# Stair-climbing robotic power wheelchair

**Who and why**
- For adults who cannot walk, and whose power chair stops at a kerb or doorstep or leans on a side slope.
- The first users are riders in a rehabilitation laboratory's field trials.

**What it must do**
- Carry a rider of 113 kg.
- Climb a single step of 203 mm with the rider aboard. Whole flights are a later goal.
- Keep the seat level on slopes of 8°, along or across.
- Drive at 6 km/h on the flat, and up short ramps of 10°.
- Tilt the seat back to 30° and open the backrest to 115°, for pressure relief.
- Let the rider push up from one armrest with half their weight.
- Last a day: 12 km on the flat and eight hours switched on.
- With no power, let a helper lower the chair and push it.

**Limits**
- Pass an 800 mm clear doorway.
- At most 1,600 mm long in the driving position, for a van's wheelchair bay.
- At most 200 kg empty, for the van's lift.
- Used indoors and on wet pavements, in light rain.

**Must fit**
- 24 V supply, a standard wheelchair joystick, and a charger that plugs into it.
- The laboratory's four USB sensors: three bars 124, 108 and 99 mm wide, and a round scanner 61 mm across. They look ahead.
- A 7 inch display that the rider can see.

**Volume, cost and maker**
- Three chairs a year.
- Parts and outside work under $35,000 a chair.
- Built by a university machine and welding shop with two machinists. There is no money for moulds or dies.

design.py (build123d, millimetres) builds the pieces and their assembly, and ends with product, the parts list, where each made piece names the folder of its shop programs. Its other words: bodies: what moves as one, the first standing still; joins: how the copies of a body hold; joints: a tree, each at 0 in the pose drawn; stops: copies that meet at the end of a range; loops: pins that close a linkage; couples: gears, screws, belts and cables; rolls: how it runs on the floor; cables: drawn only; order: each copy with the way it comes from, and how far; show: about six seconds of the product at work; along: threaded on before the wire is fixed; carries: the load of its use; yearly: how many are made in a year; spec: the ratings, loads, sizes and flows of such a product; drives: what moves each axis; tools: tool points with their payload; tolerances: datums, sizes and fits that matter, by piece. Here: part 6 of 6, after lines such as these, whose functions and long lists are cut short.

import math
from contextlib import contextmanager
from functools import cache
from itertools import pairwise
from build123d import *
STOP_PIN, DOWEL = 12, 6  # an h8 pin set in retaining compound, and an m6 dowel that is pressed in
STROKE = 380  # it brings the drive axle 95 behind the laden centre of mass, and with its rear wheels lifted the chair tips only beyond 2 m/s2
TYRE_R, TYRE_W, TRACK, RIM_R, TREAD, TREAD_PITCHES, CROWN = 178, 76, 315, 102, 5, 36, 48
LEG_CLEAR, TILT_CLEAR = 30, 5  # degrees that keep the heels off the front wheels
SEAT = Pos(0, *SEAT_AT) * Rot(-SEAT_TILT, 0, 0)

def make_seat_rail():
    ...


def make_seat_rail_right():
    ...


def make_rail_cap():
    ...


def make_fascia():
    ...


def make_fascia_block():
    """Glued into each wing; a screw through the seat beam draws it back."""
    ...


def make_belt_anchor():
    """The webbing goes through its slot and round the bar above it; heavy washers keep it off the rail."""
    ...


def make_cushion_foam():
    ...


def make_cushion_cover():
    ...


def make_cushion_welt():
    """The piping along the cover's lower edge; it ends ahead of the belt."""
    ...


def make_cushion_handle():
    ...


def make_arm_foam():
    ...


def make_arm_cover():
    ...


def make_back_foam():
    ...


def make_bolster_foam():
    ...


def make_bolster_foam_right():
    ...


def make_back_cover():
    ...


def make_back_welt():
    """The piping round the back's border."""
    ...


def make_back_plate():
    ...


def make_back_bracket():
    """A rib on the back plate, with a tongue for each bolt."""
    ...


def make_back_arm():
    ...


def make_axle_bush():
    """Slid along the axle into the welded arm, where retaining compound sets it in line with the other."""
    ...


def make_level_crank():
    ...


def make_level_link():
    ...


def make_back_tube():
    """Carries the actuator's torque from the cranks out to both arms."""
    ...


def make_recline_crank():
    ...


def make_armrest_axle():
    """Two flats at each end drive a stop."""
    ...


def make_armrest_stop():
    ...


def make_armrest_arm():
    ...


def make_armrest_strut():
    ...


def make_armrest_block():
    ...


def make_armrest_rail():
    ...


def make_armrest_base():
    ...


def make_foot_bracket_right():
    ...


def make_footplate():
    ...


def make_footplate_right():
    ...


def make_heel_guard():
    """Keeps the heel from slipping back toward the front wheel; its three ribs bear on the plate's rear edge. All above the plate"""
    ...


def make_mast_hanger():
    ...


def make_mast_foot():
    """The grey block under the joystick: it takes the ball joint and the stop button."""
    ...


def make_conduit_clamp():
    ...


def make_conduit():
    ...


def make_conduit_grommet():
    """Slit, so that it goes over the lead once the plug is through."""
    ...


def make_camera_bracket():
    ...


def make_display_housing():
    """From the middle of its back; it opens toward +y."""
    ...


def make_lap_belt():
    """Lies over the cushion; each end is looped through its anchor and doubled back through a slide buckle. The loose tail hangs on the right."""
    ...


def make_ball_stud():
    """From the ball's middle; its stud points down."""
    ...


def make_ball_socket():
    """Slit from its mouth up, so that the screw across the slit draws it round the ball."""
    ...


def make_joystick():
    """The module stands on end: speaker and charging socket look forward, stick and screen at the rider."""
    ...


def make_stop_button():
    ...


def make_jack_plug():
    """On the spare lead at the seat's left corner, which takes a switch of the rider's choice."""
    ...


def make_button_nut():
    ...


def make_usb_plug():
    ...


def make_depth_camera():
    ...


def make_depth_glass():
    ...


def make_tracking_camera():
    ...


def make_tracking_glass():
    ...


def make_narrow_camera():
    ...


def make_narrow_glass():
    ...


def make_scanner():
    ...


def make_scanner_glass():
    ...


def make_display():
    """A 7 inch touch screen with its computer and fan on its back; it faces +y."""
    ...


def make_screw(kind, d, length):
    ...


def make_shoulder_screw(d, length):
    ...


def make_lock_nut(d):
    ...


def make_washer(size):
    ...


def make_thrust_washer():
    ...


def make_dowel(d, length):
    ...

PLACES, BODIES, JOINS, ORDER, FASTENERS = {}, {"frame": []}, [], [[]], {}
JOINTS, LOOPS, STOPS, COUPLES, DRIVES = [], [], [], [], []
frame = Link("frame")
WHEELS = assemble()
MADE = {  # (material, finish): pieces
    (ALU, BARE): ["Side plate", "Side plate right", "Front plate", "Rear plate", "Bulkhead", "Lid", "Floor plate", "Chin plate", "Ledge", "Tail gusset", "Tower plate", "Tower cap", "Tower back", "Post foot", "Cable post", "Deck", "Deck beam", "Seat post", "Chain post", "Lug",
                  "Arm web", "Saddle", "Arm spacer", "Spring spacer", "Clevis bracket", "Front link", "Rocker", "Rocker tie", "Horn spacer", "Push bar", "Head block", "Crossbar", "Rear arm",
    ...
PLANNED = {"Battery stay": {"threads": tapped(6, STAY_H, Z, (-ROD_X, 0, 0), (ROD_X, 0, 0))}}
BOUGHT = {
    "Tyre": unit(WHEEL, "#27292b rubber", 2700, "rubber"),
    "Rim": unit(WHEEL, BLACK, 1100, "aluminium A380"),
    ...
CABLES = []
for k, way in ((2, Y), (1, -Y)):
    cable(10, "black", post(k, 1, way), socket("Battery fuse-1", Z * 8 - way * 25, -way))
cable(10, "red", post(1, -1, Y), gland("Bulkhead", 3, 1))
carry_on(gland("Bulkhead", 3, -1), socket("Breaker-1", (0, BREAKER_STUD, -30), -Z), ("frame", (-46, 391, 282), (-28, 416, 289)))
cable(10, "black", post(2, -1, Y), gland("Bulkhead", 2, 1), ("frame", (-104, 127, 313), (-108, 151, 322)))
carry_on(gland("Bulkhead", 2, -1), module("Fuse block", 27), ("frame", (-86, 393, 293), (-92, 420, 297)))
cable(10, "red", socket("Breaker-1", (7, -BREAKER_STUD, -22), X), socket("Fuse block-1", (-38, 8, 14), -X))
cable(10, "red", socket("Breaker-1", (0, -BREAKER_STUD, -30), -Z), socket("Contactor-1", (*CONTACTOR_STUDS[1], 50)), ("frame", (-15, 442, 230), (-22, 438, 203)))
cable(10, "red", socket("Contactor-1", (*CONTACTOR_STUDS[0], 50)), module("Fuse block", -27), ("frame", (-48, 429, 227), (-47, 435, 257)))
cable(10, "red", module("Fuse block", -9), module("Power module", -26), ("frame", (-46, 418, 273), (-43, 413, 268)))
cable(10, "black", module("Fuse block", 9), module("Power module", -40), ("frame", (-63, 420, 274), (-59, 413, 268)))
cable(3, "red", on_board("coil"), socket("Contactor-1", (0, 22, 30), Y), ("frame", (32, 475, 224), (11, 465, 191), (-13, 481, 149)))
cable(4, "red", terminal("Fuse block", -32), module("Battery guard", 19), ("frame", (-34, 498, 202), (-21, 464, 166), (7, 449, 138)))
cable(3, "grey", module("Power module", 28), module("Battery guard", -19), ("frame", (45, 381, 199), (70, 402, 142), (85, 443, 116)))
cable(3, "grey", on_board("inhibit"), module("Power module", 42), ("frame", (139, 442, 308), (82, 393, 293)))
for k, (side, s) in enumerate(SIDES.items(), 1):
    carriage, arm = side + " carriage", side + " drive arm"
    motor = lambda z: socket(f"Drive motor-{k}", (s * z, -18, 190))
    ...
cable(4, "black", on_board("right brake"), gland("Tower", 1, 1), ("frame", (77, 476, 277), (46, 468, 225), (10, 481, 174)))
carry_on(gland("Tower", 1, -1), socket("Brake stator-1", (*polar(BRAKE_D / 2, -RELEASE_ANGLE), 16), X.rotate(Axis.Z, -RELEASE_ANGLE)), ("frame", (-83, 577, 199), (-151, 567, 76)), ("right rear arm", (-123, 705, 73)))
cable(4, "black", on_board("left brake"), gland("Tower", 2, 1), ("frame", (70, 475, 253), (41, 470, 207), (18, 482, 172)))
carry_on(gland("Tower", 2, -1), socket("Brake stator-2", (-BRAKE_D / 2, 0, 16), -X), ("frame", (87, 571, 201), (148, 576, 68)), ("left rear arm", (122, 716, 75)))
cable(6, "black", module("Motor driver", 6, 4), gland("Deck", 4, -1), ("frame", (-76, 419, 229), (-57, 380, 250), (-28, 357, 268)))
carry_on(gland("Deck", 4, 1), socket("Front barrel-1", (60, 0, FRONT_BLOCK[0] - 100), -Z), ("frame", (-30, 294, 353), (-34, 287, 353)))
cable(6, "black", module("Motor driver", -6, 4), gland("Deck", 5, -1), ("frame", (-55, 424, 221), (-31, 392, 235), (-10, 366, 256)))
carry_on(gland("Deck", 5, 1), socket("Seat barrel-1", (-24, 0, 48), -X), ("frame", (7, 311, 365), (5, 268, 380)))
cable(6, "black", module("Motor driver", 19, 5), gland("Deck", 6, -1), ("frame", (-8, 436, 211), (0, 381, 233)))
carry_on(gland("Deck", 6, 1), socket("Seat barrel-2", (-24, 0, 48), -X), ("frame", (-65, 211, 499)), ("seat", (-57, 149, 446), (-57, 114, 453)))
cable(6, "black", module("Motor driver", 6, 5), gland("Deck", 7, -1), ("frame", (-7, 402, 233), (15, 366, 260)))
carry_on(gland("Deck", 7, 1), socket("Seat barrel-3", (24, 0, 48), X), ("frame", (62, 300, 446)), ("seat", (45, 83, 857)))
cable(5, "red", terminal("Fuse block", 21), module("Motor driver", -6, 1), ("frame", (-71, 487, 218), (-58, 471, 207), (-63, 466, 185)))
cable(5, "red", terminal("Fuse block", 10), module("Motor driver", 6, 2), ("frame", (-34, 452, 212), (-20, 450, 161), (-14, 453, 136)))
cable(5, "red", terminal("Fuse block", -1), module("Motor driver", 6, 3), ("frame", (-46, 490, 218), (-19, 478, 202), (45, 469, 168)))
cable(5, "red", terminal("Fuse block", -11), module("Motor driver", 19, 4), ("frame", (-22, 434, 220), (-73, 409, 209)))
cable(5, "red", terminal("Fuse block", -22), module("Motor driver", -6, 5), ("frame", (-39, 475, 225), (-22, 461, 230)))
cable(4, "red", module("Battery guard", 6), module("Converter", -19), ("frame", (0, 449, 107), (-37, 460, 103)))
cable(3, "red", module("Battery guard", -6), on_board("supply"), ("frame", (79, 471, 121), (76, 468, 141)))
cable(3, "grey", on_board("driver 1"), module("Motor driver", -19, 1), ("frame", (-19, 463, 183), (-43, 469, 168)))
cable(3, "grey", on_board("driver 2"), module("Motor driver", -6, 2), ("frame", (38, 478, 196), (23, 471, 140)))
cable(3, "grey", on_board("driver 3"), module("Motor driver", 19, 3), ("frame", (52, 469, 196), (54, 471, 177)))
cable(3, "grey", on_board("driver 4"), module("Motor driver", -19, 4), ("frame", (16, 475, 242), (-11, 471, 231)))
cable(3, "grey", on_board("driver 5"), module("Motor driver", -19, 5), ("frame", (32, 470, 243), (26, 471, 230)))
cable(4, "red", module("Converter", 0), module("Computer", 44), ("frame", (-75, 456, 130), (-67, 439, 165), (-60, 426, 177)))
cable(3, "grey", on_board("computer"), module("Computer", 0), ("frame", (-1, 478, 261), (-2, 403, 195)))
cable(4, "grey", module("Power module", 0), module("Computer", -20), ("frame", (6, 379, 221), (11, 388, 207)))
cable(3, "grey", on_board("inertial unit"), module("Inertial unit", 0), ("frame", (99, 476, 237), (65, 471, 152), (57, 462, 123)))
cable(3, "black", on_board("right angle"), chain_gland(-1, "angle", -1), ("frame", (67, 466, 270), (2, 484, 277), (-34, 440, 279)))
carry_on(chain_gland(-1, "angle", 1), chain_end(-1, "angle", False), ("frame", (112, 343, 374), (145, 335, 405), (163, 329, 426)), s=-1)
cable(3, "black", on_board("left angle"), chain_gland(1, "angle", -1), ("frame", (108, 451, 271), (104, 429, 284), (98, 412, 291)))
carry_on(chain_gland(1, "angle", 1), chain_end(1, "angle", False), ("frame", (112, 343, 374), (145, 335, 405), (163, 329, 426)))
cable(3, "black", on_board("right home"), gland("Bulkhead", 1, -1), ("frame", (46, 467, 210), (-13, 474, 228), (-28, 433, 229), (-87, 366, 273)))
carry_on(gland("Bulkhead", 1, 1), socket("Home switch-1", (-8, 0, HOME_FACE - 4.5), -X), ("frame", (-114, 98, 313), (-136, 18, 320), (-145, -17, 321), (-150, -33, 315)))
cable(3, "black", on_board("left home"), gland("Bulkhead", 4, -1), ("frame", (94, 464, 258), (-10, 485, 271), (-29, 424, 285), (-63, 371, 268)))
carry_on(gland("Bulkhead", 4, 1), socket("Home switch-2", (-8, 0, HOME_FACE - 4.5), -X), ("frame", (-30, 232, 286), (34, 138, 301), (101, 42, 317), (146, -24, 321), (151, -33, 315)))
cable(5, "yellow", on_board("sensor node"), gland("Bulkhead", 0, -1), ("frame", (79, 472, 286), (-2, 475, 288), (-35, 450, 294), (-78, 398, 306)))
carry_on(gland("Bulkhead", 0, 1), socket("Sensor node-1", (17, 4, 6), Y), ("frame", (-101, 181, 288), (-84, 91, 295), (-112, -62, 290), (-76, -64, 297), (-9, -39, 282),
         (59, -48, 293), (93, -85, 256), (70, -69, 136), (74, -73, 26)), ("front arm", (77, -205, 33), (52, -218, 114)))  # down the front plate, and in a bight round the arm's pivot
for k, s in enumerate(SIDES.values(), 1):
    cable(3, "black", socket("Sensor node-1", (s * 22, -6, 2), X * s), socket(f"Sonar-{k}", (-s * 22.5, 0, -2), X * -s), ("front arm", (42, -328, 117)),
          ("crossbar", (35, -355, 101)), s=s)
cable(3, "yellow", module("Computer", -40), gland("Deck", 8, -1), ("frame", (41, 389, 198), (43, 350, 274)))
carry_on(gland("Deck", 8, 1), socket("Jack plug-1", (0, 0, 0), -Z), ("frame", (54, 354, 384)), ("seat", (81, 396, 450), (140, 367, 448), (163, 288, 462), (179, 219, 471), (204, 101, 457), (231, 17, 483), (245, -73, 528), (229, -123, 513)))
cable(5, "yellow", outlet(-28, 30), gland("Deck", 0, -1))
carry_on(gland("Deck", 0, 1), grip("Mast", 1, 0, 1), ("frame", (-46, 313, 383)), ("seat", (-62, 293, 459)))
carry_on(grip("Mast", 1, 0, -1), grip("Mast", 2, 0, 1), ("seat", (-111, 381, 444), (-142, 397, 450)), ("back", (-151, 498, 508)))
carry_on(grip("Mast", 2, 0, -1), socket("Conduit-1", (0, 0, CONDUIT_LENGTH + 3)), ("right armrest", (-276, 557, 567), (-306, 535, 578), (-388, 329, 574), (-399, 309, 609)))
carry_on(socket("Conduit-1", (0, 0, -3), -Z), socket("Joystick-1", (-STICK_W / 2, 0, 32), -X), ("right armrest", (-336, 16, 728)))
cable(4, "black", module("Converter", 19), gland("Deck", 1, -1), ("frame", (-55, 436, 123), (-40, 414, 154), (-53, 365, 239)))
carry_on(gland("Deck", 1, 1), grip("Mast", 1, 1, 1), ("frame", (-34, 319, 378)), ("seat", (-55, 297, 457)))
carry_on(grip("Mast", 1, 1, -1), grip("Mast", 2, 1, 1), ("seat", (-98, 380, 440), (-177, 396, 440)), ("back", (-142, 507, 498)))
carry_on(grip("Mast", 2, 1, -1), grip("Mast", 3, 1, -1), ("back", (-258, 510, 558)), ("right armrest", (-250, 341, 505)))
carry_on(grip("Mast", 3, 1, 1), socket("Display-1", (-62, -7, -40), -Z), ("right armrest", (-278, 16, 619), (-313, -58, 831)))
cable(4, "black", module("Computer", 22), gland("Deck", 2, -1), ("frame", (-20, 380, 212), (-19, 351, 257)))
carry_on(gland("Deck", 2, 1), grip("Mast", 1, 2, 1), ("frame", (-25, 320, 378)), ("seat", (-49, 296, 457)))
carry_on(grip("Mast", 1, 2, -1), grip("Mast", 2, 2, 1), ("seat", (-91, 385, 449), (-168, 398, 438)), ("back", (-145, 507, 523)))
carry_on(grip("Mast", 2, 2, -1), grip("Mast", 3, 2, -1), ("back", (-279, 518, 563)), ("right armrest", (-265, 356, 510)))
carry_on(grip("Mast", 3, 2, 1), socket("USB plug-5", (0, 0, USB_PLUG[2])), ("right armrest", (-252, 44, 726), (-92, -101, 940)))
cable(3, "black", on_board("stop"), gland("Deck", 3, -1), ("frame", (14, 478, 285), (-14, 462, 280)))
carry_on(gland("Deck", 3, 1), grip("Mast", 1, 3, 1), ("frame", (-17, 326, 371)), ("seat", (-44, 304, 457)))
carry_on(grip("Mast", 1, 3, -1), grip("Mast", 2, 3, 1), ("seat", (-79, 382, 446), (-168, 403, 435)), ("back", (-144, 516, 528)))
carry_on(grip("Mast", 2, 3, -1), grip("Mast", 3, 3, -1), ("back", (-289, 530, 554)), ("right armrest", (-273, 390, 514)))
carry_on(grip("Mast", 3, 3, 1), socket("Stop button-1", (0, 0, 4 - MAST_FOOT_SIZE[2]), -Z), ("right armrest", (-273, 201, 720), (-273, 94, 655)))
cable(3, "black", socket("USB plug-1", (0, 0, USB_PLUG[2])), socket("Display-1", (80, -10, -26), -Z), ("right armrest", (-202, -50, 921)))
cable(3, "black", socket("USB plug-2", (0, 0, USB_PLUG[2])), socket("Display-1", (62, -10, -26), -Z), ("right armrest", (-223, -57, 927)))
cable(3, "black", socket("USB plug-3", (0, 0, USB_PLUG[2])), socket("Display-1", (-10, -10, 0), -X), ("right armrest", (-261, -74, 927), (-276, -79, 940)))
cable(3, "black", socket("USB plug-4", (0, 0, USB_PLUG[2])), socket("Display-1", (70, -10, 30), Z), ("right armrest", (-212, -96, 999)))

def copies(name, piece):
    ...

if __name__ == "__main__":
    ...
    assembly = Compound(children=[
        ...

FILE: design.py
        *copies("Foot bracket right", make_foot_bracket_right()),  # Foot bracket right
        *copies("Footplate right", make_footplate_right()),  # Footplate right
        *copies("Footplate", make_footplate()),  # Footplate
        *copies("Heel guard", make_heel_guard()),  # Heel guard
        *copies("Back tube", make_back_tube()),  # Back tube
        *copies("Recline crank", make_recline_crank()),  # Recline crank
        *copies("Back arm", make_back_arm()),  # Back arm
        *copies("Armrest axle", make_armrest_axle()),  # Armrest axle
        *copies("Level crank", make_level_crank()),  # Level crank
        *copies("Axle bush", make_axle_bush()),  # Axle bush
        *copies("Armrest stop", make_armrest_stop()),  # Armrest stop
        *copies("Stop pin 12x30", make_dowel(STOP_PIN - 0.02, 30)),  # Stop pin 12x30
        *copies("Level link", make_level_link()),  # Level link
        *copies("Thrust washer", make_thrust_washer()),  # Thrust washer
        *copies("Back plate", make_back_plate()),  # Back plate
        *copies("Back bracket", make_back_bracket()),  # Back bracket
        *copies("Back foam", make_back_foam()),  # Back foam
        *copies("Bolster foam", make_bolster_foam()),  # Bolster foam
        *copies("Bolster foam right", make_bolster_foam_right()),  # Bolster foam right
        *copies("Back cover", make_back_cover()),  # Back cover
        *copies("Back welt", make_back_welt()),  # Back welt
        *copies("Seat rail right", make_seat_rail_right()),  # Seat rail right
        *copies("Rail cap", make_rail_cap()),  # Rail cap
        *copies("Belt anchor", make_belt_anchor()),  # Belt anchor
        *copies("Seat rail", make_seat_rail()),  # Seat rail
        *copies("Fascia", make_fascia()),  # Fascia
        *copies("Fascia block", make_fascia_block()),  # Fascia block
        *copies("Armrest block", make_armrest_block()),  # Armrest block
        *copies("Armrest arm", make_armrest_arm()),  # Armrest arm
        *copies("Armrest strut", make_armrest_strut()),  # Armrest strut
        *copies("Armrest rail", make_armrest_rail()),  # Armrest rail
        *copies("Mast hanger", make_mast_hanger()),  # Mast hanger
        *copies("Armrest base", make_armrest_base()),  # Armrest base

        *copies("Arm foam", make_arm_foam()),  # Arm foam
        *copies("Arm cover", make_arm_cover()),  # Arm cover
        *copies("Mast foot", make_mast_foot()),  # Mast foot
        *copies("Stop button", make_stop_button()),  # Stop button
        *copies("Button nut", make_button_nut()),  # Button nut
        *copies("Conduit clamp", make_conduit_clamp()),  # Conduit clamp
        *copies("Conduit", make_conduit()),  # Conduit
        *copies("Conduit grommet", make_conduit_grommet()),  # Conduit grommet
        *copies("Camera bracket", make_camera_bracket()),  # Camera bracket
        *copies("Depth camera", make_depth_camera()),  # Depth camera
        *copies("Depth glass", make_depth_glass()),  # Depth glass
        *copies("Tracking camera", make_tracking_camera()),  # Tracking camera
        *copies("Tracking glass", make_tracking_glass()),  # Tracking glass
        *copies("Narrow camera", make_narrow_camera()),  # Narrow camera
        *copies("Narrow glass", make_narrow_glass()),  # Narrow glass
        *copies("Scanner", make_scanner()),  # Scanner
        *copies("Scanner glass", make_scanner_glass()),  # Scanner glass
        *copies("Display housing", make_display_housing()),  # Display housing
        *copies("USB plug", make_usb_plug()),  # USB plug
        *copies("Display", make_display()),  # Display
        *copies("Joystick", make_joystick()),  # Joystick
        *copies("Ball stud", make_ball_stud()),  # Ball stud
        *copies("Ball socket", make_ball_socket()),  # Ball socket
        *copies("Cushion foam", make_cushion_foam()),  # Cushion foam
        *copies("Cushion cover", make_cushion_cover()),  # Cushion cover
        *copies("Cushion welt", make_cushion_welt()),  # Cushion welt
        *copies("Cushion handle", make_cushion_handle()),  # Cushion handle
        *copies("Jack plug", make_jack_plug()),  # Jack plug
        *copies("Lap belt", make_lap_belt()),  # Lap belt
        *copies("Button screw M3x8", make_screw("Button", 3, 8)),  # Button screw M3x8
        *copies("Button screw M4x6", make_screw("Button", 4, 6)),  # Button screw M4x6
        *copies("Button screw M4x8", make_screw("Button", 4, 8)),  # Button screw M4x8
        *copies("Button screw M4x10", make_screw("Button", 4, 10)),  # Button screw M4x10
        *copies("Button screw M4x12", make_screw("Button", 4, 12)),  # Button screw M4x12
        *copies("Button screw M4x16", make_screw("Button", 4, 16)),  # Button screw M4x16
        *copies("Button screw M4x20", make_screw("Button", 4, 20)),  # Button screw M4x20
        *copies("Button screw M4x25", make_screw("Button", 4, 25)),  # Button screw M4x25
        *copies("Button screw M4x40", make_screw("Button", 4, 40)),  # Button screw M4x40
        *copies("Button screw M5x12", make_screw("Button", 5, 12)),  # Button screw M5x12
        *copies("Button screw M5x20", make_screw("Button", 5, 20)),  # Button screw M5x20
        *copies("Button screw M6x12", make_screw("Button", 6, 12)),  # Button screw M6x12
        *copies("Button screw M6x14", make_screw("Button", 6, 14)),  # Button screw M6x14
        *copies("Button screw M6x16", make_screw("Button", 6, 16)),  # Button screw M6x16
        *copies("Button screw M6x25", make_screw("Button", 6, 25)),  # Button screw M6x25
        *copies("Button screw M8x25", make_screw("Button", 8, 25)),  # Button screw M8x25
        *copies("Button screw M8x30", make_screw("Button", 8, 30)),  # Button screw M8x30
        *copies("Button screw M8x40", make_screw("Button", 8, 40)),  # Button screw M8x40
        *copies("Cap screw M3x8", make_screw("Cap", 3, 8)),  # Cap screw M3x8
        *copies("Cap screw M3x12", make_screw("Cap", 3, 12)),  # Cap screw M3x12
        *copies("Cap screw M4x12", make_screw("Cap", 4, 12)),  # Cap screw M4x12
        *copies("Cap screw M4x16", make_screw("Cap", 4, 16)),  # Cap screw M4x16
        *copies("Cap screw M4x40", make_screw("Cap", 4, 40)),  # Cap screw M4x40
        *copies("Cap screw M5x8", make_screw("Cap", 5, 8)),  # Cap screw M5x8
        *copies("Cap screw M5x10", make_screw("Cap", 5, 10)),  # Cap screw M5x10
        *copies("Cap screw M5x25", make_screw("Cap", 5, 25)),  # Cap screw M5x25
        *copies("Cap screw M5x45", make_screw("Cap", 5, 45)),  # Cap screw M5x45
        *copies("Cap screw M6x12", make_screw("Cap", 6, 12)),  # Cap screw M6x12
        *copies("Cap screw M6x20", make_screw("Cap", 6, 20)),  # Cap screw M6x20
        *copies("Cap screw M6x30", make_screw("Cap", 6, 30)),  # Cap screw M6x30
        *copies("Cap screw M6x35", make_screw("Cap", 6, 35)),  # Cap screw M6x35
        *copies("Cap screw M8x16", make_screw("Cap", 8, 16)),  # Cap screw M8x16
        *copies("Cap screw M8x20", make_screw("Cap", 8, 20)),  # Cap screw M8x20
        *copies("Cap screw M8x25", make_screw("Cap", 8, 25)),  # Cap screw M8x25
        *copies("Cap screw M8x40", make_screw("Cap", 8, 40)),  # Cap screw M8x40
        *copies("Cap screw M10x20", make_screw("Cap", 10, 20)),  # Cap screw M10x20
        *copies("Countersunk screw M5x16", make_screw("Countersunk", 5, 16)),  # Countersunk screw M5x16
        *copies("Countersunk screw M5x20", make_screw("Countersunk", 5, 20)),  # Countersunk screw M5x20
        *copies("Countersunk screw M6x20", make_screw("Countersunk", 6, 20)),  # Countersunk screw M6x20
        *copies("Countersunk screw M6x30", make_screw("Countersunk", 6, 30)),  # Countersunk screw M6x30
        *copies("Countersunk screw M8x20", make_screw("Countersunk", 8, 20)),  # Countersunk screw M8x20
        *copies("Countersunk screw M8x30", make_screw("Countersunk", 8, 30)),  # Countersunk screw M8x30
        *copies("Countersunk screw M8x50", make_screw("Countersunk", 8, 50)),  # Countersunk screw M8x50
        *copies("Countersunk screw M10x30", make_screw("Countersunk", 10, 30)),  # Countersunk screw M10x30
        *copies("Lock nut M6", make_lock_nut(6)),  # Lock nut M6
        *copies("Lock nut M8", make_lock_nut(8)),  # Lock nut M8
        *copies("Lock nut M10", make_lock_nut(10)),  # Lock nut M10
        *copies("Shoulder screw 8x12", make_shoulder_screw(8, 12)),  # Shoulder screw 8x12
        *copies("Shoulder screw 12x30", make_shoulder_screw(12, 30)),  # Shoulder screw 12x30
        *copies("Shoulder screw 12x50", make_shoulder_screw(12, 50)),  # Shoulder screw 12x50
        *copies("Shoulder screw 12x60", make_shoulder_screw(12, 60)),  # Shoulder screw 12x60
        *copies("Shoulder screw 12x80", make_shoulder_screw(12, 80)),  # Shoulder screw 12x80
        *copies("Shoulder screw 12x90", make_shoulder_screw(12, 90)),  # Shoulder screw 12x90
        *copies("Shoulder screw 12x100", make_shoulder_screw(12, 100)),  # Shoulder screw 12x100
        *copies("Shoulder screw 16x40", make_shoulder_screw(16, 40)),  # Shoulder screw 16x40
        *copies("Washer M6 heavy", make_washer("M6 heavy")),  # Washer M6 heavy
        *copies("Washer M6 large", make_washer("M6 large")),  # Washer M6 large
        *copies("Washer M8", make_washer("M8")),  # Washer M8
        *copies("Washer M8 large", make_washer("M8 large")),  # Washer M8 large
        *copies("Washer M10 large", make_washer("M10 large")),  # Washer M10 large
    ])

product = {
    "name": "Stair-climbing robotic power wheelchair",
    "yearly": 3,
    "pieces": {**{name: {"folder": name.lower().replace(" ", "_"), "material": material, "finish": finish, **PLANNED.get(name, {})} for (material, finish), names in MADE.items() for name in names}, **BOUGHT, **FASTENERS},
    "tolerances": {"together": [["Carriage plate", "Rack"], ["Carriage plate right", "Rack"]]},
    "bodies": BODIES,
    "joins": JOINS,
    "joints": JOINTS,
    "stops": STOPS,
    "loops": LOOPS,
    "couples": COUPLES,
    "drives": DRIVES,
    "rolls": {"along": [0, -1, 0], "wheels": WHEELS},
    "tools": [{"on": "Seat pan-1", "at": list((SEAT * Pos(0, 290, 250)).position), "payload_kg": 113}],
    "carries": [{"on": ["Seat pan-1"], "newtons": 1110}],
    "cables": CABLES,
    "order": ORDER[0],
    "show": [
        {"move": {"leg rest": LEG_CLEAR}, "seconds": 0.5},
        {"move": {"front arm": -14, "roll": 200}, "seconds": 0.8},  # front wheels up and forward
        {"move": {"front arm": 0, "right carriage": STROKE, "left carriage": STROKE}, "seconds": 1},
        {"move": {"right drive arm": -8.5}, "seconds": 0.3},  # one drive wheel at a time, while the other and the rear brakes hold the chair
        {"move": {"right carriage": 0}, "seconds": 0.6},
        {"move": {"right drive arm": 0}, "seconds": 0.2},
        {"move": {"left drive arm": -8.5}, "seconds": 0.3},
        {"move": {"left carriage": 0}, "seconds": 0.6},
        {"move": {"left drive arm": 0}, "seconds": 0.2},
        {"move": {"right carriage": STROKE, "left carriage": STROKE, "roll": 400}, "seconds": 0.9},
        {"move": {"right rear arm": -9, "left rear arm": -9, "seat tilt": -5, "roll": 600}, "seconds": 0.7},
        {"move": {"right rear arm": 0, "left rear arm": 0, "seat tilt": 20, "back recline": 25, "leg rest": 40}, "seconds": 1.2},
    ],
    "spec": {
        "grams": 180700,
        "size": [2 * TRACK + TYRE_W, None, None],
        "volts": 24,
    },
}
